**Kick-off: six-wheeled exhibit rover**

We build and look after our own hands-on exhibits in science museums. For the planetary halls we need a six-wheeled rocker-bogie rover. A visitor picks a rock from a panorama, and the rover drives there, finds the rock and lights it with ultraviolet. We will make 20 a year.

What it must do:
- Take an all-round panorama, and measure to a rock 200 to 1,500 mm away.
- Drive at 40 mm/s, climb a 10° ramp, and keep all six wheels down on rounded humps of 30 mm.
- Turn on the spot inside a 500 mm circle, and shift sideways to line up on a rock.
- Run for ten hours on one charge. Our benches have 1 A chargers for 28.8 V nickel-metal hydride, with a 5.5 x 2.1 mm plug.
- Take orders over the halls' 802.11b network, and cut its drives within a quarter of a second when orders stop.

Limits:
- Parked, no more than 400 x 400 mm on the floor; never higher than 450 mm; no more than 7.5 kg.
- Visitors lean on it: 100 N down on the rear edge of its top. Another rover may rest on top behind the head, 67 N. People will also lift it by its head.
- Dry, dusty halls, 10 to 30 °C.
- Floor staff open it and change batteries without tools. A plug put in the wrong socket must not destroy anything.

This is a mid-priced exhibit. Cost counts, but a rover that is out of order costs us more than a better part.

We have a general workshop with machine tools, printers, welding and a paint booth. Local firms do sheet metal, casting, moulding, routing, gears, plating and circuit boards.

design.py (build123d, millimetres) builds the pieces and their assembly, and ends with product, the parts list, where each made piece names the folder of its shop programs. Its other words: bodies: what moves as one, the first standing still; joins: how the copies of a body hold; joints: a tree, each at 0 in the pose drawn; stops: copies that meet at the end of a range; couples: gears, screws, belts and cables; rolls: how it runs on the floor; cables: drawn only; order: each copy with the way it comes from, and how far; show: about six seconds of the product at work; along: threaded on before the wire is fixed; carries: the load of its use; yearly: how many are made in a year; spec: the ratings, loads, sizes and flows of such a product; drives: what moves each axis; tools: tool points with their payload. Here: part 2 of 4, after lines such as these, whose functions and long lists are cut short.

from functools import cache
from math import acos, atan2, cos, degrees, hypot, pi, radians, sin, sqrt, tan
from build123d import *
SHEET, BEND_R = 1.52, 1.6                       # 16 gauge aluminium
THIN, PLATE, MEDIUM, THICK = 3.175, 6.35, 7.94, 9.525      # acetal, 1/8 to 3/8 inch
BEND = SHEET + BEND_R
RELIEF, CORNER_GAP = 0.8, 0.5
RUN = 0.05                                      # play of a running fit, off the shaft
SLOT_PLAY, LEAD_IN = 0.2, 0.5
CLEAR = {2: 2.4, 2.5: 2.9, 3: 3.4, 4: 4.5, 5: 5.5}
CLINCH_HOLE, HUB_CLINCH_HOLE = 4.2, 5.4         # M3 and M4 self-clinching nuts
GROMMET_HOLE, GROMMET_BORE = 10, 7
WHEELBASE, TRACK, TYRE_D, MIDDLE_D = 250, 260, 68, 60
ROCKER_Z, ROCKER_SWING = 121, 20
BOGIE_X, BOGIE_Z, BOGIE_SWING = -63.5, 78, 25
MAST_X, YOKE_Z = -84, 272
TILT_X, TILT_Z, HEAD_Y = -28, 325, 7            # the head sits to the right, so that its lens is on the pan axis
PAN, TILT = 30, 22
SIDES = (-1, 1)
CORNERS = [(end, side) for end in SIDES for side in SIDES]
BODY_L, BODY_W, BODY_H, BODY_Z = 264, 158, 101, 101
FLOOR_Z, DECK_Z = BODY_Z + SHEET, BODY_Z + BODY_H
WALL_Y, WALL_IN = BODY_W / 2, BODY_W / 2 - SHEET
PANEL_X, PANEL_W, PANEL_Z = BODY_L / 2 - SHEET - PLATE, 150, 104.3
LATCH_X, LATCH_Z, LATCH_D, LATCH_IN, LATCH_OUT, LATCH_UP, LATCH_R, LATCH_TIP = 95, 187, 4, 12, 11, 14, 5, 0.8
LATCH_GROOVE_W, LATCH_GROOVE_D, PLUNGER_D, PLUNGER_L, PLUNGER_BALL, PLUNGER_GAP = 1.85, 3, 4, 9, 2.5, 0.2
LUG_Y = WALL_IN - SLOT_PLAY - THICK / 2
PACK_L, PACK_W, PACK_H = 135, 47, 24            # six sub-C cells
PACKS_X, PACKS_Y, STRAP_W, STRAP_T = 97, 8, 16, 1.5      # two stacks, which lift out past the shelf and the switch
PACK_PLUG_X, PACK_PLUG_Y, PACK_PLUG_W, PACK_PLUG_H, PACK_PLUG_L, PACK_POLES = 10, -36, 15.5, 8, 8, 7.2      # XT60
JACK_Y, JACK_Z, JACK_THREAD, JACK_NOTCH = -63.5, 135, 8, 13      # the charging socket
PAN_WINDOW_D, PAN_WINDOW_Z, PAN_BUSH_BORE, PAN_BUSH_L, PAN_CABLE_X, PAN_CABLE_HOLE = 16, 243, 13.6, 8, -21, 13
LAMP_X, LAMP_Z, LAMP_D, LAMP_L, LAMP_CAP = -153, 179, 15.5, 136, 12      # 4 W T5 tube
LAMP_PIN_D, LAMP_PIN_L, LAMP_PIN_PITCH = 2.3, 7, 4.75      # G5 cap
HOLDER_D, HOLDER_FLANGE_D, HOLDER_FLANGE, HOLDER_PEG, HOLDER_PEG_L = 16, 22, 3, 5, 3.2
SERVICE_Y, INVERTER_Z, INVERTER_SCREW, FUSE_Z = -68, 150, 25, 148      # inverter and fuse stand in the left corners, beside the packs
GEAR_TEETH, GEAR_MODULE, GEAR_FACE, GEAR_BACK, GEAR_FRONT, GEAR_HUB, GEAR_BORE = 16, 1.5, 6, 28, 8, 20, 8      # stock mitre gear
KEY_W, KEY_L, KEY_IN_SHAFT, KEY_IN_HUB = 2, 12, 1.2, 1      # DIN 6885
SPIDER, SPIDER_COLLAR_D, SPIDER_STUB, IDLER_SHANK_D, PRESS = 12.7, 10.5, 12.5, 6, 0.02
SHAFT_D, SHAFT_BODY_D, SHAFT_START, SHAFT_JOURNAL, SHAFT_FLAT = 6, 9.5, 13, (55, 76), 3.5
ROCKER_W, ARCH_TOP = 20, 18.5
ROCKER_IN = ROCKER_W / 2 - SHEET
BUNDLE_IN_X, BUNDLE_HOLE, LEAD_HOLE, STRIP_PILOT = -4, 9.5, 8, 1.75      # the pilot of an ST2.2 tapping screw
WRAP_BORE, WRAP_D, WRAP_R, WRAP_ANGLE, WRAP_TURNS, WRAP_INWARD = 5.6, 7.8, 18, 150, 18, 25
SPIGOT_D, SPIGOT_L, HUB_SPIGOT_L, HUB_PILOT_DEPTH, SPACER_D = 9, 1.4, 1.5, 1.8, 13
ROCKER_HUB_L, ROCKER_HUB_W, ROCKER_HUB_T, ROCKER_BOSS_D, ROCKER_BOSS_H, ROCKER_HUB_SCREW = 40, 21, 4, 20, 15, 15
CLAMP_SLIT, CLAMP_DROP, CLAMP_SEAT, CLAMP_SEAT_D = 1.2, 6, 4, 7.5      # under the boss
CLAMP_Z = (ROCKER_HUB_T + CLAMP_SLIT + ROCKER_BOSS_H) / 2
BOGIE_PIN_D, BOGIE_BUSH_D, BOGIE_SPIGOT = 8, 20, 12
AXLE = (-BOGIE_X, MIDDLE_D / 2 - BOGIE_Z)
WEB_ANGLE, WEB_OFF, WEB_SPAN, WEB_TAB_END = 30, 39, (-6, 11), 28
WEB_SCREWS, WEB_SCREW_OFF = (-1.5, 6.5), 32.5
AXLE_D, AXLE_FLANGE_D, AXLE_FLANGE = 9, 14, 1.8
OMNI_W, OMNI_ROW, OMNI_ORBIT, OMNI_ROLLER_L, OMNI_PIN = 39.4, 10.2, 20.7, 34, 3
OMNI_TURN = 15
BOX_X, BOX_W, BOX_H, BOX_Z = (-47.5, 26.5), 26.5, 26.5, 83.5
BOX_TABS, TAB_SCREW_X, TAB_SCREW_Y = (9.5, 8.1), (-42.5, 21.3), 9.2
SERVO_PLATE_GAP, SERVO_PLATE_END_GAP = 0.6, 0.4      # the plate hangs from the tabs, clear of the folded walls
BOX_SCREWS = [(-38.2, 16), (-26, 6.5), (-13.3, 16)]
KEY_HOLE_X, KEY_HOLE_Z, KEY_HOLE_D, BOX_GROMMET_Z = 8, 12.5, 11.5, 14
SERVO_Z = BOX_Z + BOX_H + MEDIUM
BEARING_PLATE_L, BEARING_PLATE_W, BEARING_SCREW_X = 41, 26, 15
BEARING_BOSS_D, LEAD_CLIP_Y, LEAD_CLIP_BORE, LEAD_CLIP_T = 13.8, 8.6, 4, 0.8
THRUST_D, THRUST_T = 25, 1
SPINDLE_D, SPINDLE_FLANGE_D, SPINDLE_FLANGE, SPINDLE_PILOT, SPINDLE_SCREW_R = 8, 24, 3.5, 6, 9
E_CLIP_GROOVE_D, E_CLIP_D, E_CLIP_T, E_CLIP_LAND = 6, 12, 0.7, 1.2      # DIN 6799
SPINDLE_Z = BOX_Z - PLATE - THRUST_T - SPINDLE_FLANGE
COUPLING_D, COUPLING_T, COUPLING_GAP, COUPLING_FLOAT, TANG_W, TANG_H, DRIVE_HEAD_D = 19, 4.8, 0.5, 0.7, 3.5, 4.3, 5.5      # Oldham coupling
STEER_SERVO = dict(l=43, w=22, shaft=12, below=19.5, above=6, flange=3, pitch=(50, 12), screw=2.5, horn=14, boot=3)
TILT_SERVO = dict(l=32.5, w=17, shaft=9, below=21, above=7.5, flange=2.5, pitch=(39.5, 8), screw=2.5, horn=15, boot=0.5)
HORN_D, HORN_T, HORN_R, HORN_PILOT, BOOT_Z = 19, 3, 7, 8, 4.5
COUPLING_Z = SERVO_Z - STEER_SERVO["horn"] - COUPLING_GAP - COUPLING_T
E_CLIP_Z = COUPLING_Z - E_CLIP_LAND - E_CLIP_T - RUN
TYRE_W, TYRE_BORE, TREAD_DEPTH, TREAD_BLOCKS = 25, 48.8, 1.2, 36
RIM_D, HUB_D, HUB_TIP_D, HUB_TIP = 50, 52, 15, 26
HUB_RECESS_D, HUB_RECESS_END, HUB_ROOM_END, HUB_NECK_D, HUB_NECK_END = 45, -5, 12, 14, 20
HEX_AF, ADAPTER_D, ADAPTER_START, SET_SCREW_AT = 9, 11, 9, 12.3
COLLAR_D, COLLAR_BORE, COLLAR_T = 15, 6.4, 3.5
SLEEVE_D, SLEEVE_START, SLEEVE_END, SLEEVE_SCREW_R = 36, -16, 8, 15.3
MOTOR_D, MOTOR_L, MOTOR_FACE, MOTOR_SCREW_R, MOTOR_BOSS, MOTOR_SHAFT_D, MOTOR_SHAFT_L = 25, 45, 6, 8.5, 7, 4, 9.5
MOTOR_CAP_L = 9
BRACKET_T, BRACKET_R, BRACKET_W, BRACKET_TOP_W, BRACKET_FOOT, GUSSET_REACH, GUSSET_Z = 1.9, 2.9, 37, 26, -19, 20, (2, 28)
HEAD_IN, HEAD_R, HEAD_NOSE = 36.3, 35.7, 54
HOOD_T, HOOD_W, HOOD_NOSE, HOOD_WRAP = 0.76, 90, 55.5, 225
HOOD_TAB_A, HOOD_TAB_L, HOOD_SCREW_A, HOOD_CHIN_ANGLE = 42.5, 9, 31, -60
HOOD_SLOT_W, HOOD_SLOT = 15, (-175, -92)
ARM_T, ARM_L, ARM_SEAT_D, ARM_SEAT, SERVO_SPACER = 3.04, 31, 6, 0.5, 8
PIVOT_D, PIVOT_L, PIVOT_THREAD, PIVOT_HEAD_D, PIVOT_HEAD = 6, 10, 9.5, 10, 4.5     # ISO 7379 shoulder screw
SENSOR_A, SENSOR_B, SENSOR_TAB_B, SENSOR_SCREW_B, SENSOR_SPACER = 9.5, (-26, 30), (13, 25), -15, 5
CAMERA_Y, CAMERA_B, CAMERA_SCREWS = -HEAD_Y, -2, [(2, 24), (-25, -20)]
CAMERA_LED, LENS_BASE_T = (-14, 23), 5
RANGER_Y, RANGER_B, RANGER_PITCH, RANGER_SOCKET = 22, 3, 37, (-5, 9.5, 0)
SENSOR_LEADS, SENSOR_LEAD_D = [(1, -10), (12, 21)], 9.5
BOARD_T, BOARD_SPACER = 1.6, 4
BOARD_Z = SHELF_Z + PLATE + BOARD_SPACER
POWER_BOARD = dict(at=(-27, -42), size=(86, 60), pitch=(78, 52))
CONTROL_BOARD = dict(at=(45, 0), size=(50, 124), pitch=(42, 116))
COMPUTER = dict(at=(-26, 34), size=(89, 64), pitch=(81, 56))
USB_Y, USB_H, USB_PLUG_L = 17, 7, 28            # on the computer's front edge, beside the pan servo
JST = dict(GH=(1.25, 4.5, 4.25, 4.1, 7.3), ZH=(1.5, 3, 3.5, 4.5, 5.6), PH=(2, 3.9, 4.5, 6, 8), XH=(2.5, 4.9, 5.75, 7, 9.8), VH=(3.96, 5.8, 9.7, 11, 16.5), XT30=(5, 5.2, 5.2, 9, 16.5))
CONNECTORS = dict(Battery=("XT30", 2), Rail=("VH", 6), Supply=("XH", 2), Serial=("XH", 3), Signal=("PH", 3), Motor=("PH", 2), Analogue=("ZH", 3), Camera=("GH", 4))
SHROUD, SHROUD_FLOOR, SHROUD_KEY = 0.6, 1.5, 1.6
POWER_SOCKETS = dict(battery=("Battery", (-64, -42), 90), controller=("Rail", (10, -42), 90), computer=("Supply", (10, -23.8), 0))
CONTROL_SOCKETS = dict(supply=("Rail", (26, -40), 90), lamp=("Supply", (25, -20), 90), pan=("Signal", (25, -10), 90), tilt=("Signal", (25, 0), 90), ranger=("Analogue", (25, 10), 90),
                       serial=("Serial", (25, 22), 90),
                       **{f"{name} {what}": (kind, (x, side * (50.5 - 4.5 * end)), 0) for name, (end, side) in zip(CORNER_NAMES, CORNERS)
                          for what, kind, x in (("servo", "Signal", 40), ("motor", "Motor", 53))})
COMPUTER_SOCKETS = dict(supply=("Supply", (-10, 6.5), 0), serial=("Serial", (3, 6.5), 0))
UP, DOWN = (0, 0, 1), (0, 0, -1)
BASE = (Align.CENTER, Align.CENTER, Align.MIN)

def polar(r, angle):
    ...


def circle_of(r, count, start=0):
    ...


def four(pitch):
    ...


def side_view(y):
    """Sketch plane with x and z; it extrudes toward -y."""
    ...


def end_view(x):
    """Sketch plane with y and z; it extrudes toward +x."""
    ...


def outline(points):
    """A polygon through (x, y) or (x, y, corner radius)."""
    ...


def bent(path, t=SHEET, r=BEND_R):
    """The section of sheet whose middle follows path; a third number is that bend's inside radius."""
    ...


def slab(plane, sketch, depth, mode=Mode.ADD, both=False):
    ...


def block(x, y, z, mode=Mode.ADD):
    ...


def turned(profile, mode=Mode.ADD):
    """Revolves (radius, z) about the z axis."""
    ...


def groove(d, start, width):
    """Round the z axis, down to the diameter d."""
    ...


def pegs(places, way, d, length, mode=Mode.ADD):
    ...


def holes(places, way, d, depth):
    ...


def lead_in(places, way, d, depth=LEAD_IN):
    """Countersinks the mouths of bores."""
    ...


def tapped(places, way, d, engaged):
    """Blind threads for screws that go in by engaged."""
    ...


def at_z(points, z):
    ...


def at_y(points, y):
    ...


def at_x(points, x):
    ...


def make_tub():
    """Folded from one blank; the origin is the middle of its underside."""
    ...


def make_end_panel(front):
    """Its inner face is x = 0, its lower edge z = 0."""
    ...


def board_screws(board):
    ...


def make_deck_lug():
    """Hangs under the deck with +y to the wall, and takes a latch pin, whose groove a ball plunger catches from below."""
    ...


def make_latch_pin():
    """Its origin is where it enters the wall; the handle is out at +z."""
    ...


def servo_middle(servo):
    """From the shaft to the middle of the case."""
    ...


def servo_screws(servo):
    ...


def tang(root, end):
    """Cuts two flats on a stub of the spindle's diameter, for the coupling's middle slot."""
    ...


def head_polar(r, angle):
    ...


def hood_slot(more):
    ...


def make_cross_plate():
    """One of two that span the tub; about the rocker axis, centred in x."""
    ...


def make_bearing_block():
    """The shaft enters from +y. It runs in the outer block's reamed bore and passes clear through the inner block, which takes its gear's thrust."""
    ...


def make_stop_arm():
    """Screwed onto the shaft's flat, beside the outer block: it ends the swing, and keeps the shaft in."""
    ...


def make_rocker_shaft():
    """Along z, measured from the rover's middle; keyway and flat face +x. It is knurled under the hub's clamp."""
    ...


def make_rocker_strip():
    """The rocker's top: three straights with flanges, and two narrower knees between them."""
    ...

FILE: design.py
def make_rocker_spacer():
    """Between the rocker's plates, on its shaft; the longer spigot, toward -z, centres the hub."""
    r = (SPIGOT_D - RUN) / 2
    half = lambda end: [(SHAFT_D / 2, end), (r - 0.3, end), (r, end - 0.3), (r, ROCKER_IN), (SPACER_D / 2, ROCKER_IN)]
    with BuildPart() as spacer:
        turned([*((r, -z) for r, z in half(ROCKER_W / 2 + HUB_SPIGOT_L)), *half(ROCKER_IN + SPIGOT_L)[::-1]])
        lead_in([(0, 0, -ROCKER_W / 2 - HUB_SPIGOT_L)], UP, SHAFT_D, 0.3)
    return spacer.part


def rocker_hub_flange():
    with BuildSketch() as flange:
        RectangleRounded(ROCKER_HUB_L, ROCKER_HUB_W, 6)
    return flange.sketch


def make_rocker_hub():
    """z = 0 lies on the rocker's inner plate. Its boss is slit underneath, at -y, and is clamped on the shaft's knurl with the body held level."""
    clamp = (0, -CLAMP_DROP, CLAMP_Z)
    with BuildPart() as hub:
        slab(Plane.XY, rocker_hub_flange(), ROCKER_HUB_T)
        Cylinder(ROCKER_BOSS_D / 2, ROCKER_BOSS_H, align=BASE)
        holes([(0, 0, 0)], UP, SHAFT_D, ROCKER_BOSS_H)
        lead_in([(0, 0, ROCKER_BOSS_H)], DOWN, SHAFT_D)
        holes([(0, 0, 0)], UP, SPIGOT_D, HUB_PILOT_DEPTH)
        holes([(s * ROCKER_HUB_SCREW, 0, 0) for s in SIDES], UP, CLEAR[4], ROCKER_HUB_T)
        block((-CLAMP_SLIT / 2, CLAMP_SLIT / 2), (-ROCKER_HUB_W, 0), (0, ROCKER_BOSS_H), Mode.SUBTRACT)
        block((-ROCKER_BOSS_D, ROCKER_BOSS_D), (-ROCKER_HUB_W, 0), (ROCKER_HUB_T, ROCKER_HUB_T + CLAMP_SLIT), Mode.SUBTRACT)
        holes([clamp], (-1, 0, 0), 4, ROCKER_BOSS_D)
        holes([clamp], (1, 0, 0), CLEAR[4], ROCKER_BOSS_D)
        holes([(CLAMP_SEAT, *clamp[1:])], (1, 0, 0), CLAMP_SEAT_D, ROCKER_BOSS_D)
    return hub.part


# ---- Bogie

def on_web(along, off):
    """Along the web that crosses ahead of the middle wheel, and off the wheel's axle."""
    a = radians(WEB_ANGLE)
    return AXLE[0] + along * cos(a) - off * sin(a), AXLE[1] + along * sin(a) + off * cos(a)


BOGIE_TOP = [(8, 20.5, 60), (-30, 32.5, 40), (-59, 27.5, 6), (-53, 14.5, 6), (-40, 6.5, 10), (0, -12.5, 25)]
BOGIE_SCREWS = [(-WHEELBASE / 2 - x - BOGIE_X, BOX_Z + z - BOGIE_Z) for x, z in BOX_SCREWS]
WEB_HOLES = [on_web(u, WEB_SCREW_OFF) for u in WEB_SCREWS]


def make_bogie_outer(side):
    """Its web folds across to the inner plate."""
    mid, root = BOX_W / 2 + SHEET / 2, WEB_OFF + BEND + RELIEF
    start = Vector(*at_y([on_web(WEB_SPAN[0], 0)], 0)[0])
    with BuildPart() as plate:
        slab(side_view(BOX_W / 2 + SHEET), outline([on_web(WEB_SPAN[0], root), on_web(WEB_SPAN[1], root), (*on_web(WEB_SPAN[1], 51), 5), *BOGIE_TOP]), SHEET)
        web = bent([(mid, root), (mid, WEB_OFF + SHEET / 2), (SHEET - mid, WEB_OFF + SHEET / 2), (SHEET - mid, WEB_TAB_END)])
        slab(Plane(start, (0, 1, 0), at_y([polar(1, WEB_ANGLE)], 0)[0]), web, WEB_SPAN[1] - WEB_SPAN[0])
        holes(at_y(BOGIE_SCREWS, 0), (0, 1, 0), CLEAR[3], BOX_W)
        holes([(0, 0, 0)], (0, 1, 0), 5.1, BOX_W)
        holes(at_y(WEB_HOLES, 0), (0, -1, 0), CLINCH_HOLE, BOX_W)
        if side < 0:
            mirror(about=Plane.XZ, mode=Mode.REPLACE)
    return plate.part


def make_bogie_inner():
    """Flat, the same on both sides; its leg reaches down to the middle wheel's axle."""
    leg = [(*on_web(-10, WEB_OFF + 5), 10), (*on_web(-9, -9), 8.5), (*on_web(9, -9), 8.5), (*on_web(WEB_SPAN[1] + 1, 51), 5)]
    with BuildPart() as plate:
        slab(Plane.XZ, outline(leg + BOGIE_TOP), SHEET / 2, both=True)
        holes(at_y(BOGIE_SCREWS + WEB_HOLES, -SHEET), (0, 1, 0), CLEAR[3], 2 * SHEET)
        holes(at_y([(0, 0), AXLE], -SHEET), (0, 1, 0), 5.1, 2 * SHEET)
    return plate.part


def make_bogie_bush():
    """Pressed into the rocker's plates; its ends are the bogie's thrust faces."""
    r, end = (BOGIE_SPIGOT + 0.08) / 2, BOX_W / 2 - 0.1
    half = [(BOGIE_PIN_D / 2, end), (r - 0.5, end), (r, end - 0.5), (r, ROCKER_IN), (BOGIE_BUSH_D / 2, ROCKER_IN)]
    with BuildPart() as bush:
        turned([*((r, -z) for r, z in half), *half[::-1]])
    return bush.part


def make_bogie_pin():
    """Clamped between the bogie's plates by a screw in each end."""
    r, end = (BOGIE_PIN_D - 3 * RUN) / 2, BOX_W / 2
    with BuildPart() as pin:
        turned([(0, -end), (r - 0.3, -end), (r, 0.3 - end), (r, end - 0.3), (r - 0.3, end), (0, end)])
        for s in SIDES:
            tapped([(0, 0, s * end)], (0, 0, -s), 5, 8 - SHEET)
    return pin.part


AXLE_L = AXLE_FLANGE + OMNI_W + 0.4


def make_middle_axle():
    r = (AXLE_D - 2 * RUN) / 2
    with BuildPart() as axle:
        turned([(0, 0), (AXLE_FLANGE_D / 2, 0), (AXLE_FLANGE_D / 2, AXLE_FLANGE), (r, AXLE_FLANGE), (r, AXLE_L - 0.3), (r - 0.3, AXLE_L), (0, AXLE_L)])
        tapped([(0, 0, 0)], UP, 5, 8 - SHEET)
        tapped([(0, 0, AXLE_L)], DOWN, 6, 8.4)
    return axle.part


# ---- Steering unit

def make_steering_box():
    """Its origin is on the steering axis, on its underside."""
    mid, y, top, foot = SHEET / 2, BOX_W / 2, BOX_H + MEDIUM + SHEET / 2, BEND + RELIEF
    inner, outer, wall = BOX_X[0] + mid, BOX_X[1] - mid, BOX_H - SERVO_PLATE_GAP
    with BuildPart() as box:
        slab(end_view(BOX_X[0] + foot), bent([(mid - y, wall), (mid - y, mid), (y - mid, mid), (y - mid, wall)]), BOX_X[1] - BOX_X[0] - 2 * foot)
        slab(side_view(0), bent([(inner, foot), (inner, mid), (outer, mid), (outer, foot)]), y - foot, both=True)
        slab(side_view(0), bent([(inner, foot), (inner, top), (BOX_X[0] + BOX_TABS[0], top)]), y, both=True)
        slab(side_view(0), bent([(outer, foot), (outer, top), (BOX_X[1] - BOX_TABS[1], top)]), y, both=True)
        for side in SIDES:
            block((inner + mid + CORNER_GAP, outer - mid - CORNER_GAP), (side * y, side * (y - SHEET)), (foot, wall))
        holes(at_y(BOX_SCREWS, -y), (0, 1, 0), CLINCH_HOLE, BOX_W)
        holes([(KEY_HOLE_X, -y, KEY_HOLE_Z)], (0, 1, 0), KEY_HOLE_D, BOX_W)
        holes([(BOX_X[0], 0, BOX_GROMMET_Z)], (1, 0, 0), GROMMET_HOLE, SHEET)
        holes([(0, 0, 0)], UP, BEARING_BOSS_D + SLOT_PLAY, SHEET)
        holes([(s * BEARING_SCREW_X, 0, 0) for s in SIDES], UP, CLEAR[3], SHEET)
        holes(at_z(TAB_SCREWS, top + mid), DOWN, CLEAR[2.5], SHEET)
    return box.part


TAB_SCREWS = [(x, s * TAB_SCREW_Y) for x in TAB_SCREW_X for s in SIDES]


def make_servo_plate():
    with BuildPart() as plate:
        block((BOX_X[0] + SHEET + SERVO_PLATE_END_GAP, BOX_X[1] - SHEET - SERVO_PLATE_END_GAP), (-BOX_W / 2, BOX_W / 2), (0, MEDIUM))
        chamfer(plate.edges().filter_by(Axis.Y).group_by(Axis.Z)[-1], 1)
        with BuildSketch():
            with Locations((-servo_middle(STEER_SERVO), 0)):
                RectangleRounded(STEER_SERVO["l"] + 0.4, STEER_SERVO["w"] + 0.6, 2.2)
        extrude(amount=MEDIUM, mode=Mode.SUBTRACT)
        holes(at_z(TAB_SCREWS + servo_screws(STEER_SERVO), 0), UP, 2.5, MEDIUM)
    return plate.part


BEARING_L = E_CLIP_Z - SLOT_PLAY - (BOX_Z - PLATE)


def make_bearing_plate():
    """The steering spindle's plain bearing. Its boss stands up through the box's floor, so that the bore takes the wheel's tilting moment."""
    with BuildPart() as plate:
        with BuildSketch():
            RectangleRounded(BEARING_PLATE_L, BEARING_PLATE_W, 4)
        extrude(amount=PLATE)
        Cylinder(BEARING_BOSS_D / 2, BEARING_L, align=BASE)
        chamfer(plate.edges().group_by(Axis.Z)[-1], LEAD_IN)
        holes([(0, 0, 0)], UP, SPINDLE_D, BEARING_L)
        lead_in([(0, 0, 0)], UP, SPINDLE_D)
        holes([(s * BEARING_SCREW_X, 0, 0) for s in SIDES], UP, 3, PLATE)
    return plate.part


def make_thrust_washer():
    with BuildPart() as washer:
        Cylinder(THRUST_D / 2, THRUST_T, align=BASE)
        holes([(0, 0, 0)], UP, SPINDLE_D + 0.6, THRUST_T)
    return washer.part


SPINDLE_SCREWS, DRIVE_SCREWS = circle_of(SPINDLE_SCREW_R, 4, 45), circle_of(HORN_R, 2)


def make_spindle():
    """z = 0 lies on the motor bracket. An E-clip over the bearing keeps it in, and its tang sets the wheel's direction."""
    r, pilot, shoulder = (SPINDLE_D - RUN) / 2, (SPINDLE_PILOT - RUN) / 2, COUPLING_Z - SPINDLE_Z
    top = shoulder + TANG_H
    with BuildPart() as spindle:
        turned([(0, -1.6), (pilot - 0.3, -1.6), (pilot, -1.3), (pilot, 0), (SPINDLE_FLANGE_D / 2, 0), (SPINDLE_FLANGE_D / 2, SPINDLE_FLANGE), (r, SPINDLE_FLANGE),
                (r, top - LEAD_IN), (r - LEAD_IN, top), (0, top)])
        groove(E_CLIP_GROOVE_D, E_CLIP_Z - SPINDLE_Z, E_CLIP_T + RUN)
        tang(shoulder, top)
        holes(at_z(SPINDLE_SCREWS, 0), UP, 2.5, SPINDLE_FLANGE)
    return spindle.part


def make_coupling():
    """The floating disc of an Oldham coupling: two screw heads on a servo's horn slide in its outer slots and a tang in its middle one, so the servo passes only torque."""
    with BuildPart() as coupling:
        with BuildSketch():
            Circle(COUPLING_D / 2)
            RectangleRounded(TANG_W, SPINDLE_D + 2.4, 1.5, mode=Mode.SUBTRACT)
            with Locations(*[(s * COUPLING_D / 2, 0) for s in SIDES]):
                SlotCenterToCenter(COUPLING_D - 2 * (HORN_R - COUPLING_FLOAT), DRIVE_HEAD_D + RUN, mode=Mode.SUBTRACT)
        extrude(amount=COUPLING_T)
    return coupling.part


# ---- Corner wheel

SLEEVE_SCREWS = circle_of(SLEEVE_SCREW_R, 4, 45)
BRACKET_TOP = SPINDLE_Z - TYRE_D / 2


def make_motor_bracket():
    """About the wheel's centre; the wheel lies toward +y."""
    t, bend = BRACKET_T, BRACKET_T + BRACKET_R
    leg, half, neck, root = SLEEVE_START - t / 2, BRACKET_W / 2, BRACKET_TOP_W / 2, SLEEVE_START - bend
    with BuildPart() as bracket:
        slab(side_view(SLEEVE_START), outline([(-half + 1, BRACKET_FOOT, 3), (half - 1, BRACKET_FOOT, 3), (half - 1, GUSSET_Z[1] + 2), (neck, BRACKET_TOP - bend - 1),
                                                (-neck, BRACKET_TOP - bend - 1), (-half + 1, GUSSET_Z[1] + 2)]), t)
        slab(end_view(0), bent([(leg, BRACKET_TOP - bend - 1), (leg, BRACKET_TOP - t / 2), (0, BRACKET_TOP - t / 2)], t, BRACKET_R), neck, both=True)
        pegs([(0, 0, BRACKET_TOP)], DOWN, BRACKET_TOP_W, t)
        side = half + bend - t / 2
        slab(Plane.XY.offset(GUSSET_Z[0]), bent([(-side, root - 1), (-side, leg), (side, leg), (side, root - 1)], t, BRACKET_R), GUSSET_Z[1] - GUSSET_Z[0])
        tip = SLEEVE_START - GUSSET_REACH
        gusset = outline([(root - 1, GUSSET_Z[0]), (root - 1, GUSSET_Z[1]), (root - 5, GUSSET_Z[1], 2), (tip, GUSSET_Z[0] + 8, 3), (tip, GUSSET_Z[0], 3)])
        for s in SIDES:
            slab(end_view(s * side), gusset, t / 2, both=True)
        holes([(0, SLEEVE_START, 0)], (0, -1, 0), MOTOR_D + 0.3, t)
        holes(at_y(SLEEVE_SCREWS, SLEEVE_START), (0, -1, 0), CLEAR[2.5], t)
        holes([(0, 0, BRACKET_TOP)], DOWN, SPINDLE_PILOT, t)
        holes(at_z(SPINDLE_SCREWS, BRACKET_TOP), DOWN, CLEAR[2.5], t)
    return bracket.part


def make_motor_sleeve():
    """Holds the gearmotor inside the wheel; the hub runs on it."""
    r, bore = (SLEEVE_D - 3 * RUN) / 2, (MOTOR_D + 0.2) / 2
    with BuildPart() as sleeve:
        turned([(bore + 0.3, SLEEVE_START), (r, SLEEVE_START), (r, SLEEVE_END - 0.8), (r - 0.8, SLEEVE_END), (MOTOR_BOSS / 2 + 0.05, SLEEVE_END), (MOTOR_BOSS / 2 + 0.05, MOTOR_FACE),
                (bore, MOTOR_FACE), (bore, SLEEVE_START + 0.3)])
        holes([(s * MOTOR_SCREW_R, 0, SLEEVE_END) for s in SIDES], DOWN, CLEAR[3], SLEEVE_END - MOTOR_FACE)
        tapped(at_z(SLEEVE_SCREWS, SLEEVE_START), UP, 2.5, 8 - BRACKET_T)
    return sleeve.part


def make_wheel_adapter():
    """On the gearmotor's flat; its hexagon drives the hub."""
    end = HUB_TIP - RUN
    with BuildPart() as adapter:
        turned([(0, ADAPTER_START), (ADAPTER_D / 2 - 0.3, ADAPTER_START), (ADAPTER_D / 2, ADAPTER_START + 0.3), (ADAPTER_D / 2, HUB_NECK_END), (0, HUB_NECK_END)])
        with BuildSketch(Plane.XY.offset(HUB_NECK_END)):
            RegularPolygon((HEX_AF - RUN) / 2, 6, major_radius=False)
        extrude(amount=end - HUB_NECK_END)
        holes([(0, 0, ADAPTER_START)], UP, MOTOR_SHAFT_D, end - ADAPTER_START)
        tapped([(0, 0, end)], DOWN, 6, 10 - COLLAR_T)
        holes([(0, 0, SET_SCREW_AT)], (0, 1, 0), 3, ADAPTER_D)
    return adapter.part


def make_wheel_hub():
    lip = TYRE_W / 2
    with BuildPart() as hub:
        with BuildSketch(Plane.XZ):
            with BuildLine():
                Polyline((HUB_TIP_D / 2, HUB_TIP), (0, HUB_TIP), (0, HUB_NECK_END), (HUB_NECK_D / 2, HUB_NECK_END), (HUB_NECK_D / 2, HUB_ROOM_END), (SLEEVE_D / 2, HUB_ROOM_END),
                         (SLEEVE_D / 2, HUB_RECESS_END + 0.8), (SLEEVE_D / 2 + 0.8, HUB_RECESS_END), (HUB_RECESS_D / 2, HUB_RECESS_END), (HUB_RECESS_D / 2, -lip),
                         (RIM_D / 2 - 0.8, -lip), (RIM_D / 2, 0.8 - lip), (RIM_D / 2, lip), (HUB_D / 2, lip), (HUB_D / 2, lip + 1.5))
                RadiusArc((HUB_D / 2, lip + 1.5), (HUB_TIP_D / 2, HUB_TIP), -60)
            make_face()
        revolve(axis=Axis.Z)
        with BuildSketch(Plane.XY.offset(HUB_NECK_END)):
            RegularPolygon(HEX_AF / 2, 6, major_radius=False)
        extrude(amount=HUB_TIP - HUB_NECK_END, mode=Mode.SUBTRACT)
    return hub.part


def make_hub_collar():
    with BuildPart() as collar:
        turned([(COLLAR_BORE / 2, 0), (COLLAR_D / 2, 0), (COLLAR_D / 2, COLLAR_T - 0.6), (COLLAR_D / 2 - 0.6, COLLAR_T), (COLLAR_BORE / 2, COLLAR_T)])
    return collar.part


# ---- Bought parts

def shank(d, length):
    tip = min(0.12 * d, 0.6)
    return [(0, -length), (d / 2 - tip, -length), (d / 2, tip - length), (d / 2, 0)]


def socket(top, across, depth):
    with BuildSketch(Plane.XY.offset(top)) as hexagon:
        RegularPolygon(across / 2, 6, major_radius=False)
    extrude(hexagon.sketch, -depth, mode=Mode.SUBTRACT)


@cache
def pan_screw(d, length):
    """ISO 7045."""
    head, high = {2: (4, 1.6), 2.5: (5, 2.1), 3: (5.6, 2.4), 4: (8, 3.1)}[d]
    with BuildPart() as screw:
        turned([*shank(d, length), (head / 2, 0), (head / 2, high, 0.55 * high), (0, high)])
        for x, y in ((0.5 * head, 0.11 * head), (0.11 * head, 0.5 * head)):
            block((-x / 2, x / 2), (-y / 2, y / 2), (0.5 * high, high), Mode.SUBTRACT)
    return screw.part


@cache
def cap_screw(d, length):
    """ISO 4762; the large heads are knurled."""
    head, key = {3: (DRIVE_HEAD_D, 2.5), 4: (7, 3), 6: (10, 5)}[d]
    with BuildPart() as screw:
        turned([*shank(d, length), (head / 2, 0), (head / 2, 0.9 * d), (head / 2 - 0.08 * d, d), (0, d)])
        socket(d, key, 0.55 * d)
        if d == 6:
            with Locations((0, 0, 0.2 * d)), PolarLocations(head / 2, 24):
                Box(0.4, 0.4, d, rotation=(0, 0, 45), align=BASE, mode=Mode.SUBTRACT)
    return screw.part


@cache
def tapping_screw():
    """ST2.2 x 4.5."""
    with BuildPart() as screw:
        turned([(0, -4.5), (0.2, -4.5), (1.1, -2.75), (1.1, 0), (2.1, 0), (2.1, 1.8, 0.9), (0, 1.8)])
        for x, y in ((2.1, 0.45), (0.45, 2.1)):
            block((-x / 2, x / 2), (-y / 2, y / 2), (0.9, 1.8), Mode.SUBTRACT)
    return screw.part


def button_screw(length):
    """ISO 7380 M5."""
    with BuildPart() as screw:
        turned([*shank(5, length), (4.75, 0), (4.75, 0.4), (4.3, 1.6, 2), (2.1, 2.75), (0, 2.75)])
        socket(2.75, 3, 1.6)
    return screw.part


def set_screw(length):
    """ISO 4026 M3."""
    with BuildPart() as screw:
        turned([*shank(3, length), (0, 0)])
        socket(0, 1.5, 1.5)
    return screw.part


def shoulder_screw(length, thread):
    """ISO 7379, 6 mm with M5; z = 0 is its shoulder."""
    r = (PIVOT_D - 0.04) / 2
    with BuildPart() as screw:
        turned([*shank(5, thread), (r, 0), (r, length), (PIVOT_HEAD_D / 2, length), (PIVOT_HEAD_D / 2, length + PIVOT_HEAD, 0.8), (0, length + PIVOT_HEAD)])
        socket(length + PIVOT_HEAD, 3, 2.5)
    return screw.part


@cache
def ring(bore, outside, length):
    with BuildPart() as part:
        turned([(bore / 2, 0), (outside / 2, 0), (outside / 2, length), (bore / 2, length)])
    return part.part


def parallel_key():
    """DIN 6885 A, along z; x = 0 lies on the keyway's floor."""
    with BuildPart() as key:
        with BuildSketch(Plane((0, 0, 0), UP, (1, 0, 0))):
            SlotOverall(KEY_L, KEY_W)
        extrude(amount=KEY_W)
    return key.part


def e_clip():
    """DIN 6799; it is open toward +x."""
    bore, rim = E_CLIP_GROOVE_D / 2, E_CLIP_D / 2
    with BuildPart() as clip:
        with BuildSketch():
            Circle(rim)
            Circle(bore, mode=Mode.SUBTRACT)
            Polygon((0, 0.88 * bore), (0, -0.88 * bore), (0.5 * bore, -0.88 * bore), (rim, -0.35 * rim), (rim, 0.35 * rim), (0.5 * bore, 0.88 * bore), align=None, mode=Mode.SUBTRACT)
            with Locations(*[polar(bore, s * 115) for s in SIDES]):
                Circle(1.5, mode=Mode.SUBTRACT)
        extrude(amount=E_CLIP_T)
    return clip.part


def clinch_nut(d=3):
    hole, body, high = {3: (CLINCH_HOLE, 6.3, 1.5), 4: (HUB_CLINCH_HOLE, 7.9, 2)}[d]
    with BuildPart() as nut:
        turned([(d / 2, -0.9), (hole / 2, -0.9), (hole / 2, 0), (body / 2, 0), (body / 2, high), (d / 2, high)])
    return nut.part


def plunger():
    """z = 0 is the body's front end."""
    with BuildPart() as part:
        turned([*shank(PLUNGER_D, PLUNGER_L), (0, 0)])
        holes([(0, 0, 0)], DOWN, PLUNGER_BALL + 0.02, PLUNGER_BALL)
        block((-PLUNGER_D, PLUNGER_D), (-0.3, 0.3), (-PLUNGER_L, 1 - PLUNGER_L), Mode.SUBTRACT)
    return part.part


def plunger_ball():
    with BuildPart() as ball:
        Sphere(PLUNGER_BALL / 2)
    return ball.part


def lead_clip():
    """A P-clip about its screw; the loop lies toward +y."""
    r = LEAD_CLIP_BORE / 2 + LEAD_CLIP_T
    with BuildPart() as clip:
        block((-3, 3), (-3.2, LEAD_CLIP_Y), (0, 2 * LEAD_CLIP_T))
        pegs([(-3, LEAD_CLIP_Y, r)], (1, 0, 0), 2 * r, 6)
        holes([(-3, LEAD_CLIP_Y, r)], (1, 0, 0), LEAD_CLIP_BORE, 6)
        holes([(0, 0, 0)], UP, CLEAR[3], 2 * LEAD_CLIP_T)
    return clip.part


def spiral_wrap():
    """The arch of a leg's bundle: it rises from the origin and bends toward +x."""
    axis, step = Axis((WRAP_R, 0, 0), (0, 1, 0)), WRAP_ANGLE / WRAP_TURNS
    with BuildPart() as wrap:
        for d, angle, count in ((WRAP_D - 1.4, WRAP_ANGLE, 1), (WRAP_D, 0.65 * step, WRAP_TURNS)):
            with BuildSketch():
                Circle(d / 2)
                Circle(WRAP_BORE / 2, mode=Mode.SUBTRACT)
            turn = revolve(axis=axis, revolution_arc=angle, mode=Mode.PRIVATE)
            add([turn.rotate(axis, k * step) for k in range(count)])
    return wrap.part


def connector_size(kind):
    """Length, width, the socket's height and the height when mated."""
    series, ways = CONNECTORS[kind]
    pitch, ends, *rest = JST[series]
    return (ways - 1) * pitch + ends, *rest


def plug_nose(kind, mode):
    """What enters the socket, with the rib that keys it."""
    length, width, high, _ = connector_size(kind)
    length += PRESS if mode == Mode.ADD else 0
    block((SHROUD - length / 2, length / 2 - SHROUD), (SHROUD - width / 2, width / 2 - SHROUD), (SHROUD_FLOOR, high), mode)
    block((-SHROUD_KEY / 2, SHROUD_KEY / 2), (0, width / 2), (SHROUD_FLOOR, high), mode)


@cache
def board_socket(kind):
    length, width, high, _ = connector_size(kind)
    with BuildPart() as shroud:
        Box(length, width, high, align=BASE)
        plug_nose(kind, Mode.SUBTRACT)
    return shroud.part


@cache
def lead_plug(kind):
    """As it sits in its socket."""
    length, width, high, mated = connector_size(kind)
    with BuildPart() as plug:
        block((-length / 2, length / 2), (-width / 2, width / 2), (high, mated))
        plug_nose(kind, Mode.ADD)
    return plug.part


def usb_plug():
    """Type A; x = 0 is the socket's mouth."""
    with BuildPart() as plug:
        with BuildSketch(Plane.YZ):
            RectangleRounded(15.5, 7.5, 2)
        extrude(amount=6 - USB_PLUG_L)
        pegs([(0, 0, 0)], (-1, 0, 0), 5.5, USB_PLUG_L)
        block((0, 9), (-6 - PRESS / 2, 6 + PRESS / 2), (-2.25, 2.25))
    return plug.part


def pack_connector(on_pack):
    """A half of an XT60 pair, keyed by two cut corners; they meet at y = 0, and the pack's half lies toward -y."""
    shape = lambda inset: outline([(inset - PACK_PLUG_W / 2, inset), (PACK_PLUG_W / 2 - 2.5, inset), (PACK_PLUG_W / 2 - inset, 2.5), (PACK_PLUG_W / 2 - inset, PACK_PLUG_H - 2.5),
                                   (PACK_PLUG_W / 2 - 2.5, PACK_PLUG_H - inset), (inset - PACK_PLUG_W / 2, PACK_PLUG_H - inset)])
    with BuildPart() as half:
        slab(side_view(0 if on_pack else 2 * PACK_PLUG_L), shape(0), PACK_PLUG_L if on_pack else 2 * PACK_PLUG_L)
        slab(side_view(PACK_PLUG_L), shape(1 - PRESS / 2 if on_pack else 1), PACK_PLUG_L, Mode.ADD if on_pack else Mode.SUBTRACT)
    return half.part


def charging_socket():
    """5.5 x 2.1; z = 0 lies on the panel."""
    with BuildPart() as jack:
        turned([(0, -13), (3.25, -13), (3.25, -8), (JACK_THREAD / 2, -8), (JACK_THREAD / 2, 0), (5, 0), (5, 2), (2.8, 2), (2.8, -9), (1, -9), (1, 1), (0, 1)])
    return jack.part


def thin_nut():
    """ISO 4035 M5."""
    with BuildPart() as nut:
        with BuildSketch():
            RegularPolygon(4, 6, major_radius=False)
            Circle(2.5, mode=Mode.SUBTRACT)
        extrude(amount=2.5)
    return nut.part


def fuse_holder():
    """About its screw; its back is x = 0, and the fuse pulls out toward +x."""
    with BuildPart() as holder:
        block((0, 3), (-5, 4), (-4, 4))
        block((0, 13), (-23, -5), (-8, 6))
        block((13, 21), (-19.5, -8.5), (0, 3.8))
        holes([(0, 0, 0)], (1, 0, 0), CLEAR[3], 3)
    return holder.part


def hood_edging():
    """A rubber channel round the hood's slot."""
    with BuildPart() as edging:
        with BuildSketch(side_view(-HEAD_Y)):
            Circle(HEAD_R + HOOD_T + 0.7)
            Circle(HEAD_R - 0.7, mode=Mode.SUBTRACT)
            add(hood_slot(1), mode=Mode.INTERSECT)
        extrude(amount=HOOD_SLOT_W / 2 + 1, both=True)
        slab(side_view(-HEAD_Y), hood_slot(-1), HOOD_SLOT_W / 2 - 1, Mode.SUBTRACT, both=True)
        with BuildSketch(side_view(-HEAD_Y)):
            Circle(HEAD_R + HOOD_T)
            Circle(HEAD_R, mode=Mode.SUBTRACT)
        groove = extrude(amount=HOOD_SLOT_W, both=True, mode=Mode.PRIVATE)
        add(groove - extrude(side_view(-HEAD_Y) * hood_slot(0), HOOD_SLOT_W / 2, both=True, mode=Mode.PRIVATE), mode=Mode.SUBTRACT)
    return edging.part


def grommet(hole=GROMMET_HOLE, lead=GROMMET_BORE, lip=1.2, wall=SHEET):
    """z = 0 to wall lies in the wall. It is slit, and goes round its leads once their plugs have passed the bare hole."""
    bore, waist, rim = lead / 2, hole / 2, hole / 2 + lip
    with BuildPart() as part:
        turned([(bore, -1.5, 0.5), (rim, -1.5, 1), (rim, 0), (waist, 0), (waist, wall), (rim, wall), (rim, wall + 1.5, 1), (bore, wall + 1.5, 0.5)])
    return part.part


def cable_bush():
    """z = 0 lies on the pan tube's outside."""
    bore, waist = PAN_BUSH_BORE / 2, PAN_WINDOW_D / 2
    with BuildPart() as bush:
        turned([(bore, -PAN_BUSH_L, 0.5), (waist, -PAN_BUSH_L, 0.5), (waist, 0), (waist + 1, 0), (waist + 1, 1.2), (bore, 1.2, 1)])
    return bush.part


def rocker_switch():
    with BuildPart() as switch:
        block((-9.5, 9.5), (-6.35, 6.35), (-11, 0))
        block((-10.5, 10.5), (-7.5, 7.5), (0, 2))
        slab(Plane.XZ, outline([(-8.3, 2), (8.3, 2), (8.3, 5.1), (0, 3.3, 12), (-8.3, 3.1)]), 5, both=True)
        for x in (-3.5, 3.5):
            block((x - 0.4, x + 0.4), (-2.4, 2.4), (-17.1, -11))
    return switch.part

def servo_case(servo):
    """z = 0 is the flange's seat; the shaft points up."""
    x, (l, w, low, high) = -servo_middle(servo), (servo[k] for k in ("l", "w", "below", "above"))
    with BuildPart() as case:
        with BuildSketch(Plane.XY.offset(-low)):
            with Locations((x, 0)):
                RectangleRounded(l, w, 2.2)
        extrude(amount=low + high)
        fillet(case.edges().group_by(Axis.Z)[0], 0.8)
        with BuildSketch():
            with Locations((x, 0)):
                RectangleRounded(servo["pitch"][0] + 5.4, w - 3, 2)
        extrude(amount=-servo["flange"])
        with BuildSketch(Plane.XY.offset(4 - low)):      # the seam of the bottom cover
            with Locations((x, 0)):
                RectangleRounded(l, w, 2.2)
                RectangleRounded(l - 0.6, w - 0.6, 1.9, mode=Mode.SUBTRACT)
        extrude(amount=0.4, mode=Mode.SUBTRACT)
        for s in SIDES:      # a rib on each ear
            root = x + s * l / 2
            slab(Plane.XZ, outline([(root - s, -servo["flange"]), (root + s * 5, -servo["flange"]), (root - s, -servo["flange"] - 3.5)]), 0.7, both=True)
        block((x, servo["shaft"] + servo["boot"]), (-3, 3), (BOOT_Z - low - 1.6, BOOT_Z - low + 1.6))
        pegs([(0, 0, high)], UP, 11, 1.5)
        holes([(0, 0, high + 1.5)], DOWN, 6.05, 6)
        holes(at_z(servo_screws(servo), 0), DOWN, CLEAR[servo["screw"]], servo["flange"])
        if servo is STEER_SERVO:
            holes(at_z(CASE_SCREWS, -low), UP, 3.1, 1)
            holes(at_z(CASE_SCREWS, -low), UP, 1.6, 16)
    return case.part


CASE_SCREWS = [(x - servo_middle(STEER_SERVO), y) for x, y in four((37.5, 16.5))]


def case_screw():
    """One of the servo's own case screws."""
    with BuildPart() as head:
        turned([*shank(1.6, 13), (1.5, 0), (1.5, 1.3, 0.5), (0, 1.3)])
    return head.part


def horn_taps(servo):
    """Thread and places of the holes in its horn."""
    return (2.5, circle_of(HORN_R, 3)) if servo is TILT_SERVO else (3, circle_of(HORN_R, 4))


def servo_output(servo):
    """The splined shaft with its round horn. The tilt servo's has a pilot; the others are flat, with the centre screw sunk."""
    face, (d, taps) = servo["horn"], horn_taps(servo)
    with BuildPart() as output:
        turned([(0, servo["above"] - 4.5), (3, servo["above"] - 4.5), (3, face - HORN_T), (HORN_D / 2, face - HORN_T), (HORN_D / 2, face), (0, face)])
        if servo is TILT_SERVO:
            turned([(0, face), (HORN_PILOT / 2 - RUN, face), (HORN_PILOT / 2 - RUN, face + 1.5, 0.5), (0, face + 1.5)])
        holes(at_z(taps, face), DOWN, d, HORN_T)
    return output.part


def gearmotor():
    r, back = MOTOR_D / 2, MOTOR_FACE - MOTOR_L
    with BuildPart() as motor:
        turned([(0, back), (r - 0.8, back, 0.5), (r - 0.8, back + MOTOR_CAP_L), (r, back + MOTOR_CAP_L), (r, MOTOR_FACE, 0.6), (MOTOR_BOSS / 2, MOTOR_FACE), (MOTOR_BOSS / 2, MOTOR_FACE + 2.5), (0, MOTOR_FACE + 2.5)])
        holes([(0, 0, MOTOR_FACE + 2.5)], DOWN, MOTOR_SHAFT_D + 0.02, 10)
        holes([(s * MOTOR_SCREW_R, 0, MOTOR_FACE) for s in SIDES], DOWN, 3, 5.5)
    return motor.part


def gearmotor_shaft():
    r, end = (MOTOR_SHAFT_D - 0.02) / 2, MOTOR_FACE + MOTOR_SHAFT_L
    with BuildPart() as shaft:
        turned([(0, MOTOR_FACE - 7.5), (r, MOTOR_FACE - 7.5), (r, end - 0.3), (r - 0.3, end), (0, end)])
        block((-r, r), (1.5, r), (ADAPTER_START, end), Mode.SUBTRACT)
    return shaft.part


def motor_cap():
    r, back = MOTOR_D / 2, MOTOR_FACE - MOTOR_L
    with BuildPart() as cap:
        turned([(0, back - 3), (4, back - 3, 1), (5, back - 1.5), (r, back - 1.5, 2), (r, back + MOTOR_CAP_L), (r - 1.1, back + MOTOR_CAP_L), (r - 1.1, back), (0, back)])
    return cap.part


def tyre():
    r, half, floor = TYRE_D / 2, TYRE_W / 2, TYRE_D / 2 - TREAD_DEPTH
    grooves = [p for z in (-5, 0, 5) for p in ((r, z - 0.8), (floor, z - 0.8), (floor, z + 0.8), (r, z + 0.8))]
    with BuildPart() as part:
        turned([(TYRE_BORE / 2, -half), (r, -half, 4), *grooves, (r, half, 4), (TYRE_BORE / 2, half)])
        with PolarLocations(r, TREAD_BLOCKS, 180 / TREAD_BLOCKS):
            Box(2 * TREAD_DEPTH + 0.4, 2.2, TYRE_W, mode=Mode.SUBTRACT)
    return part.part


OMNI_ROLLERS = [(row, 90 * row + 120 * k) for row in SIDES for k in range(3)]      # row, angle about the axle


def omni_frame():
    r, gap, lug_top = MIDDLE_D / 2 - 1.5, OMNI_ROLLER_L / 2 + 0.4, OMNI_ROW + 5.5
    root = gap / sin(radians(60))
    with BuildPart() as lug:
        slab(Plane.XY, outline([(root, 0), *((root + polar(20, a)[0], polar(20, a)[1]) for a in (-60, 60))]), lug_top)
        turned([(0, 0), (r, 0), (r, lug_top, 4), (0, lug_top)], Mode.INTERSECT)
        slab(Plane.XZ, outline([(5, 0), (root + 3, 0), (root + 3, lug_top), (5, OMNI_W / 2 - 1.5)]), 1.4, both=True)
    with BuildPart() as frame:
        Cylinder(r - 1, 1.4)
        Cylinder(6.5, OMNI_W)
        for row, angle in OMNI_ROLLERS:
            add(Rot(0, 0, angle + 60) * Rot(90 - 90 * row, 0, 0) * lug.part)
            way = Vector(*polar(1, angle + 90), 0)
            pegs([Vector(*polar(OMNI_ORBIT, angle), row * OMNI_ROW) - way * (gap + 0.5)], way, OMNI_PIN, 2 * gap + 1)
        Cylinder(AXLE_D / 2, OMNI_W, mode=Mode.SUBTRACT)
    return frame.part


def omni_roller():
    half, bore = OMNI_ROLLER_L / 2, OMNI_PIN / 2 + 0.1
    end = sqrt((MIDDLE_D / 2) ** 2 - half ** 2) - OMNI_ORBIT
    with BuildPart() as roller:
        with BuildSketch(Plane.XZ):
            with BuildLine():
                Polyline((end, half), (bore, half), (bore, -half), (end, -half))
                ThreePointArc((end, -half), (MIDDLE_D / 2 - OMNI_ORBIT, 0), (end, half))
            make_face()
        revolve(axis=Axis.Z)
    return roller.part


def mitre_gear():
    """The cones' apex is the origin; the hub lies toward +z."""
    pitch_r = GEAR_TEETH * GEAR_MODULE / 2
    cone = pitch_r * sqrt(2)
    small = 1 - GEAR_FACE / cone
    involute = lambda r: tan(a := acos(min(1, cone * cos(radians(20)) / r))) - a
    thick = lambda h: (cone + h) * ((pi * GEAR_MODULE / 4 - 0.06) / cone + involute(cone) - involute(cone + h))
    back = lambda h, f=1: (f * (pitch_r + h / sqrt(2)), f * (pitch_r - h / sqrt(2)))
    heights = [GEAR_MODULE * h for h in (-1.6, -0.7, 0, 0.5, 1)]
    flank = [(h, thick(h)) for h in heights] + [(h, -thick(h)) for h in heights[::-1]]
    tooth = Solid.make_loft([Wire.make_polygon([(f * w, *back(h, f)) for h, w in flank]) for f in (1, small)], True)
    root = -1.25 * GEAR_MODULE
    with BuildPart() as gear:
        turned([(GEAR_BORE / 2, GEAR_FRONT), (back(root, small)[0] - 0.9, GEAR_FRONT), back(root, small), back(root), (GEAR_HUB / 2, pitch_r + 2), (GEAR_HUB / 2, GEAR_BACK),
                (GEAR_BORE / 2 + 0.3, GEAR_BACK), (GEAR_BORE / 2, GEAR_BACK - 0.3)])
        with PolarLocations(0, GEAR_TEETH):
            add(tooth)
        block((0, GEAR_BORE / 2 + KEY_IN_HUB), (-KEY_W / 2, KEY_W / 2), (GEAR_FRONT, GEAR_BACK), Mode.SUBTRACT)
    return gear.part


def battery_pack():
    with BuildPart() as pack:
        with BuildSketch(Plane.XZ):
            with Locations((0, PACK_H / 2)):
                SlotOverall(PACK_W, PACK_H)
        extrude(amount=PACK_L / 2, both=True)
    return pack.part


def battery_strap():
    """Round a stack of two packs, and under the floor."""
    w, h = PACK_W / 2, 2 * PACK_H
    loop = lambda o: outline([(-w - o, -SHEET - o, o), (w + o, -SHEET - o, o), (w + o, h + o, PACK_H / 2 + o), (-w - o, h + o, PACK_H / 2 + o)])
    with BuildPart() as strap:
        slab(Plane.XZ, loop(STRAP_T), STRAP_W / 2, both=True)
        slab(Plane.XZ, loop(0), STRAP_W / 2, Mode.SUBTRACT, both=True)
    return strap.part


def computer():
    front, usb = -COMPUTER["size"][0] / 2, BOARD_T + USB_H / 2
    with BuildPart() as board:
        Box(*COMPUTER["size"], BOARD_T, align=BASE)
        holes(at_z(four(COMPUTER["pitch"]), 0), UP, 3.2, BOARD_T)
        for x, y, h in (((front, -30), (USB_Y - 7, USB_Y + 7), USB_H), ((-27, -10), (-19, -2), 1.5), ((-27, -10), (6, 16), 1.2), ((-27, -10), (18, 28), 1.2), ((-8, 37), (-19, -12), 7)):
            block(x, y, (BOARD_T, BOARD_T + h))      # USB socket, processor, memory, card socket
        block((front, front + 9), (USB_Y - 6, USB_Y + 6), (usb - 2.25, usb + 2.25), Mode.SUBTRACT)
        block((-7, 36), (-14, -12), (BOARD_T + 1.52, BOARD_T + 4.78), Mode.SUBTRACT)
        for kind, (x, y), _ in COMPUTER_SOCKETS.values():
            with Locations((x - COMPUTER["at"][0], y - COMPUTER["at"][1], BOARD_T)):
                add(board_socket(kind))
    return board.part


def wireless_card():
    with BuildPart() as card:
        block((-7, 36), (-14, 23), (BOARD_T + 1.5, BOARD_T + 4.8))
        block((-7, 36), (23, 40), (BOARD_T + 3.2, BOARD_T + 8))
    return card.part


CAMERA_SOCKET = Location(Plane((0, *SENSOR_LEADS[0]), UP, (1, 0, 0)))


def camera_board():
    """In the head's y and b; its back is x = 0."""
    with BuildPart() as board:
        block((-1.2, 0), (-31, 7), (-25, 29))
        holes(at_x(CAMERA_SCREWS, 0), (-1, 0, 0), 2.7, 1.2)
        for y, b, h in (((-29, -22), (-14, -6), 1.2), ((-20, -14), (13, 18), 1), ((1, 6), (12, 19), 1.2), ((-9, -6), (21, 24), 1.5), ((-12, -2), (-24, -19), 4), ((-29, -24), (4, 24), 1.5),
                        *(((4, 6.4), (b, b + 1), 0.8) for b in range(-14, 11, 2))):
            block((-1.2 - h, -1.2), y, b)      # chips, the microphone and a row of solder pins
        block((-1.2 - LENS_BASE_T, -1.2), (CAMERA_Y - 9.5, CAMERA_Y + 9.5), (CAMERA_B - 11, CAMERA_B + 11))      # the lens's rectangular base
        add(CAMERA_SOCKET * board_socket("Camera"))
    return board.part


def camera_led():
    with BuildPart() as led:
        block((-1.4, 0), (-1.5, 1.5), (-1.3, 1.3))
    return led.part


def camera_lens():
    """z = 0 lies on its base."""
    with BuildPart() as lens:
        turned([(0, 0), (13, 0), (13, 3.5, 1), (10.5, 4.5), (10, 12, 2), (4.5, 12), (3, 9.5), (0, 9.5)])
    return lens.part


def rangefinder():
    """Upright; its back is x = 0."""
    with BuildPart() as ranger:
        with BuildSketch(Plane.YZ):
            SlotOverall(RANGER_PITCH + 7.5, 7.5, rotation=90)
        extrude(amount=-1.5)
        block((-13.5, 0), (-6.5, 6.5), (-14.75, 14.75))
        block((RANGER_SOCKET[0], RANGER_SOCKET[0] + 1.2), (6.5, 12.4), (-5, 5))
        for s in SIDES:
            block((-21.6, -13.5), (-5.5, 5.5), (s * 4.5, s * 14.75))
            holes([(-21.6, 0, s * 9.6)], (1, 0, 0), 8, 2)
        holes([(0, 0, s * RANGER_PITCH / 2) for s in SIDES], (-1, 0, 0), 3.2, 1.5)
    return ranger.part


def lamp_cap():
    with BuildPart() as cap:
        Cylinder(LAMP_D / 2 - 0.3, LAMP_CAP, align=BASE)
        pegs([(s * LAMP_PIN_PITCH / 2, 0, LAMP_CAP) for s in SIDES], UP, LAMP_PIN_D, LAMP_PIN_L)
    return cap.part


def lamp_glass():
    with BuildPart() as glass:
        Cylinder(LAMP_D / 2, LAMP_L - 2 * LAMP_CAP)
    return glass.part


def lamp_holder():
    """z = 0 lies on the bracket; the pins slide in from -x, past two contacts."""
    length = WALL_Y - LAMP_L / 2 - 0.3
    with BuildPart() as holder:
        turned([(0, 0), (HOLDER_FLANGE_D / 2, 0), (HOLDER_FLANGE_D / 2, HOLDER_FLANGE, 1), (HOLDER_D / 2, HOLDER_FLANGE), (HOLDER_D / 2, length, 1), (0, length)])
        pegs([(0, 0, 0)], DOWN, HOLDER_PEG + 0.1, HOLDER_PEG_L)
        block((-HOLDER_D / 2, LAMP_PIN_PITCH / 2), (-0.85, 0.85), (length - LAMP_PIN_L, length), Mode.SUBTRACT)
        with BuildSketch(Plane.XY.offset(length)):
            SlotCenterToCenter(LAMP_PIN_PITCH, LAMP_PIN_D + 0.02)
        extrude(amount=-LAMP_PIN_L, mode=Mode.SUBTRACT)
    return holder.part


def inverter():
    """Upright; its back is x = 0."""
    with BuildPart() as unit:
        block((0, 22), (-6.5, 6.5), (4 - INVERTER_SCREW, INVERTER_SCREW - 4))
        block((0, 1.8), (-5, 5), (-INVERTER_SCREW - 3.5, INVERTER_SCREW + 3.5))
        holes([(0, 0, s * INVERTER_SCREW) for s in SIDES], (1, 0, 0), CLEAR[2], 1.8)
    return unit.part


# ---- Places

def place(point, z_dir=UP, x_dir=None):
    return Location(Plane(origin=point, x_dir=x_dir, z_dir=z_dir))


def each(frames, points, z_dir):
    return [frame * place(p, z_dir) for frame in frames for p in points]


def both_faces(frames, points, y, way=1):
    """On both sides of a leg, y from its middle; way = -1 faces inward."""
    return [frame * place((x, s * y, z), (0, s * way, 0)) for frame in frames for s in SIDES for x, z in points]


def on_legs(frames, points, y, way):
    """On each leg, y outward from its middle; way = -1 faces the body."""
    return [frame * place((x, side * y, z), (0, side * way, 0), (1, 0, 0)) for side, frame in zip(SIDES, frames) for x, z in points]


HERE = [Location()]
ROCKERS = [Pos(0, side * TRACK / 2, ROCKER_Z) for side in SIDES]
BOGIES = [Pos(BOGIE_X, side * TRACK / 2, BOGIE_Z) for side in SIDES]
SHAFTS = [place((0, 0, ROCKER_Z), (0, side, 0), UP) for side in SIDES]
HUBS = [place((0, side * (TRACK - ROCKER_W) / 2, ROCKER_Z), (0, -side, 0), (side, 0, 0)) for side in SIDES]
WRAPS = [rocker * Location((BUNDLE_IN_X, 0, ARCH_TOP + 1.5), (0, 0, -side * WRAP_INWARD)) for side, rocker in zip(SIDES, ROCKERS)]
UNITS = [Location((end * WHEELBASE / 2, side * TRACK / 2, 0), (0, 0, 90 - 90 * end)) for end, side in CORNERS]
BOXES = [unit * Pos(0, 0, BOX_Z) for unit in UNITS]
STEER_SERVOS = [unit * place((0, 0, SERVO_Z), DOWN, (1, 0, 0)) for unit in UNITS]
LEAD_CLIPS = [Location((end * (WHEELBASE / 2 + s * BEARING_SCREW_X), side * TRACK / 2, BOX_Z + SHEET), (0, 0, 90 - 90 * side)) for end, side in CORNERS for s in SIDES]
KEY_HOLES = [place((end * (WHEELBASE / 2 + KEY_HOLE_X), side * (TRACK - BOX_W) / 2, BOX_Z + KEY_HOLE_Z), (0, side, 0)) for end, side in CORNERS]
KNUCKLES = [Location((end * WHEELBASE / 2, side * TRACK / 2, TYRE_D / 2), (0, 0, 90 - 90 * side)) for end, side in CORNERS]
WHEELS = [knuckle * place((0, 0, 0), (0, 1, 0), (1, 0, 0)) for knuckle in KNUCKLES]
MIDDLE_AXLES = [place((0, side * (TRACK - BOX_W) / 2, MIDDLE_D / 2), (0, side, 0), (side, 0, 0)) for side in SIDES]
OMNIS = [axle * Location((0, 0, AXLE_FLANGE + 0.2 + OMNI_W / 2), (0, 0, 180 + OMNI_TURN)) for axle in MIDDLE_AXLES]
ROLLERS = [omni * place((*polar(OMNI_ORBIT, angle), row * OMNI_ROW), (*polar(1, angle + 90), 0)) for omni in OMNIS for row, angle in OMNI_ROLLERS]
PANELS = [Location((end * PANEL_X, 0, PANEL_Z), (0, 0, 90 - 90 * end)) for end in SIDES]
LAMP_ENDS = [place((LAMP_X, 0, LAMP_Z), (0, side, 0), (1, 0, 0)) for side in SIDES]
STACKS = [Pos(end * PACKS_X, PACKS_Y, FLOOR_Z) for end in SIDES]
PACK_PLUGS = [Pos(end * PACKS_X + s * PACK_PLUG_X, PACK_PLUG_Y, FLOOR_Z + 2 * PACK_H) for end, s in CORNERS]
FUSE_AT = Location(Plane((PANEL_X, SERVICE_Y, FUSE_Z), (-1, 0, 0), (0, -1, 0)))
LUGS = [Location((end * LATCH_X, side * LUG_Y, DECK_Z), (0, 0, 90 - 90 * side)) for end, side in CORNERS]
BALL_Z = LATCH_Z - LATCH_D / 2 - sqrt(PLUNGER_BALL ** 2 - LATCH_GROOVE_W ** 2) / 2
BOARD_SCREWS = [p for board in (POWER_BOARD, CONTROL_BOARD, COMPUTER) for p in board_screws(board)]
PAN_SERVO_AT = Location((MAST_X, 0, DECK_Z - PLATE), (0, 0, -90))
YOKE = Location((MAST_X, 0, 0), (0, 0, PAN))
TILT_AXIS = YOKE * Pos(TILT_X, HEAD_Y, TILT_Z)
HEAD = TILT_AXIS * Rot(0, TILT, 0)
TILT_SERVO_Y = SERVO_SPACER - HEAD_IN
SENSOR_X = -SENSOR_A - PLATE - SENSOR_SPACER
CHIN = at_y([head_polar(1, HOOD_CHIN_ANGLE)], 0)[0]
PAN_LEADS = Pos(MAST_X + PAN_CABLE_X, 0, DECK_Z - PLATE)
USB_AT = Pos(COMPUTER["at"][0] - COMPUTER["size"][0] / 2, COMPUTER["at"][1] + USB_Y, BOARD_Z + BOARD_T + USB_H / 2)
RANGER_AT = HEAD * Pos(SENSOR_X, RANGER_Y, RANGER_B)
RANGER_SOCKET_AT = RANGER_AT * place(RANGER_SOCKET, (-1, 0, 0), UP)
MADE_BOARDS = {"Power board": POWER_SOCKETS, "Controller board": CONTROL_SOCKETS}


def seat(kind, spot, turn):
    return Location((*spot, BOARD_Z + BOARD_T), (0, 0, turn))


def seats(kind, *more):
    """The sockets of one kind on the two made boards, and on more."""
    return [seat(*entry) for sockets in (*MADE_BOARDS.values(), *more) for entry in sockets.values() if entry[0] == kind]


if __name__ == "__main__":
    lug, latch, cross_plate, bearing_block, stop_arm, shaft = make_deck_lug(), make_latch_pin(), make_cross_plate(), make_bearing_block(), make_stop_arm(), make_rocker_shaft()
    strip, spacer, rocker_hub, bogie_inner, bogie_bush, bogie_pin, axle = make_rocker_strip(), make_rocker_spacer(), make_rocker_hub(), make_bogie_inner(), make_bogie_bush(), make_bogie_pin(), make_middle_axle()
    box, servo_plate, bearing_plate, thrust_washer, spindle, coupling = make_steering_box(), make_servo_plate(), make_bearing_plate(), make_thrust_washer(), make_spindle(), make_coupling()
    bracket, sleeve, adapter, hub, collar = make_motor_bracket(), make_motor_sleeve(), make_wheel_adapter(), make_wheel_hub(), make_hub_collar()
    nut, rubber_grommet, gear, ball_plunger, pack, holder, cap, rubber_tyre = clinch_nut(), grommet(), mitre_gear(), plunger(), battery_pack(), lamp_holder(), lamp_cap(), tyre()
    steer_case, steer_output, case_head, motor, motor_shaft, boot = servo_case(STEER_SERVO), servo_output(STEER_SERVO), case_screw(), gearmotor(), gearmotor_shaft(), motor_cap()
    frame, roller, button, grub, key, clip, p_clip, wrap, ball = omni_frame(), omni_roller(), button_screw(8), set_screw(4), parallel_key(), e_clip(), lead_clip(), spiral_wrap(), plunger_ball()
    hub_nut, key_hole_grommet, strap, pack_plug, pack_socket = clinch_nut(4), grommet(KEY_HOLE_D, 8), battery_strap(), pack_connector(True), pack_connector(False)
    assembly = Compound(children=[
        Pos(0, 0, BODY_Z) * make_tub(),  # Tub-1
        PANELS[0] * make_end_panel(True),  # Front panel-1
        PANELS[1] * make_end_panel(False),  # Rear panel-1
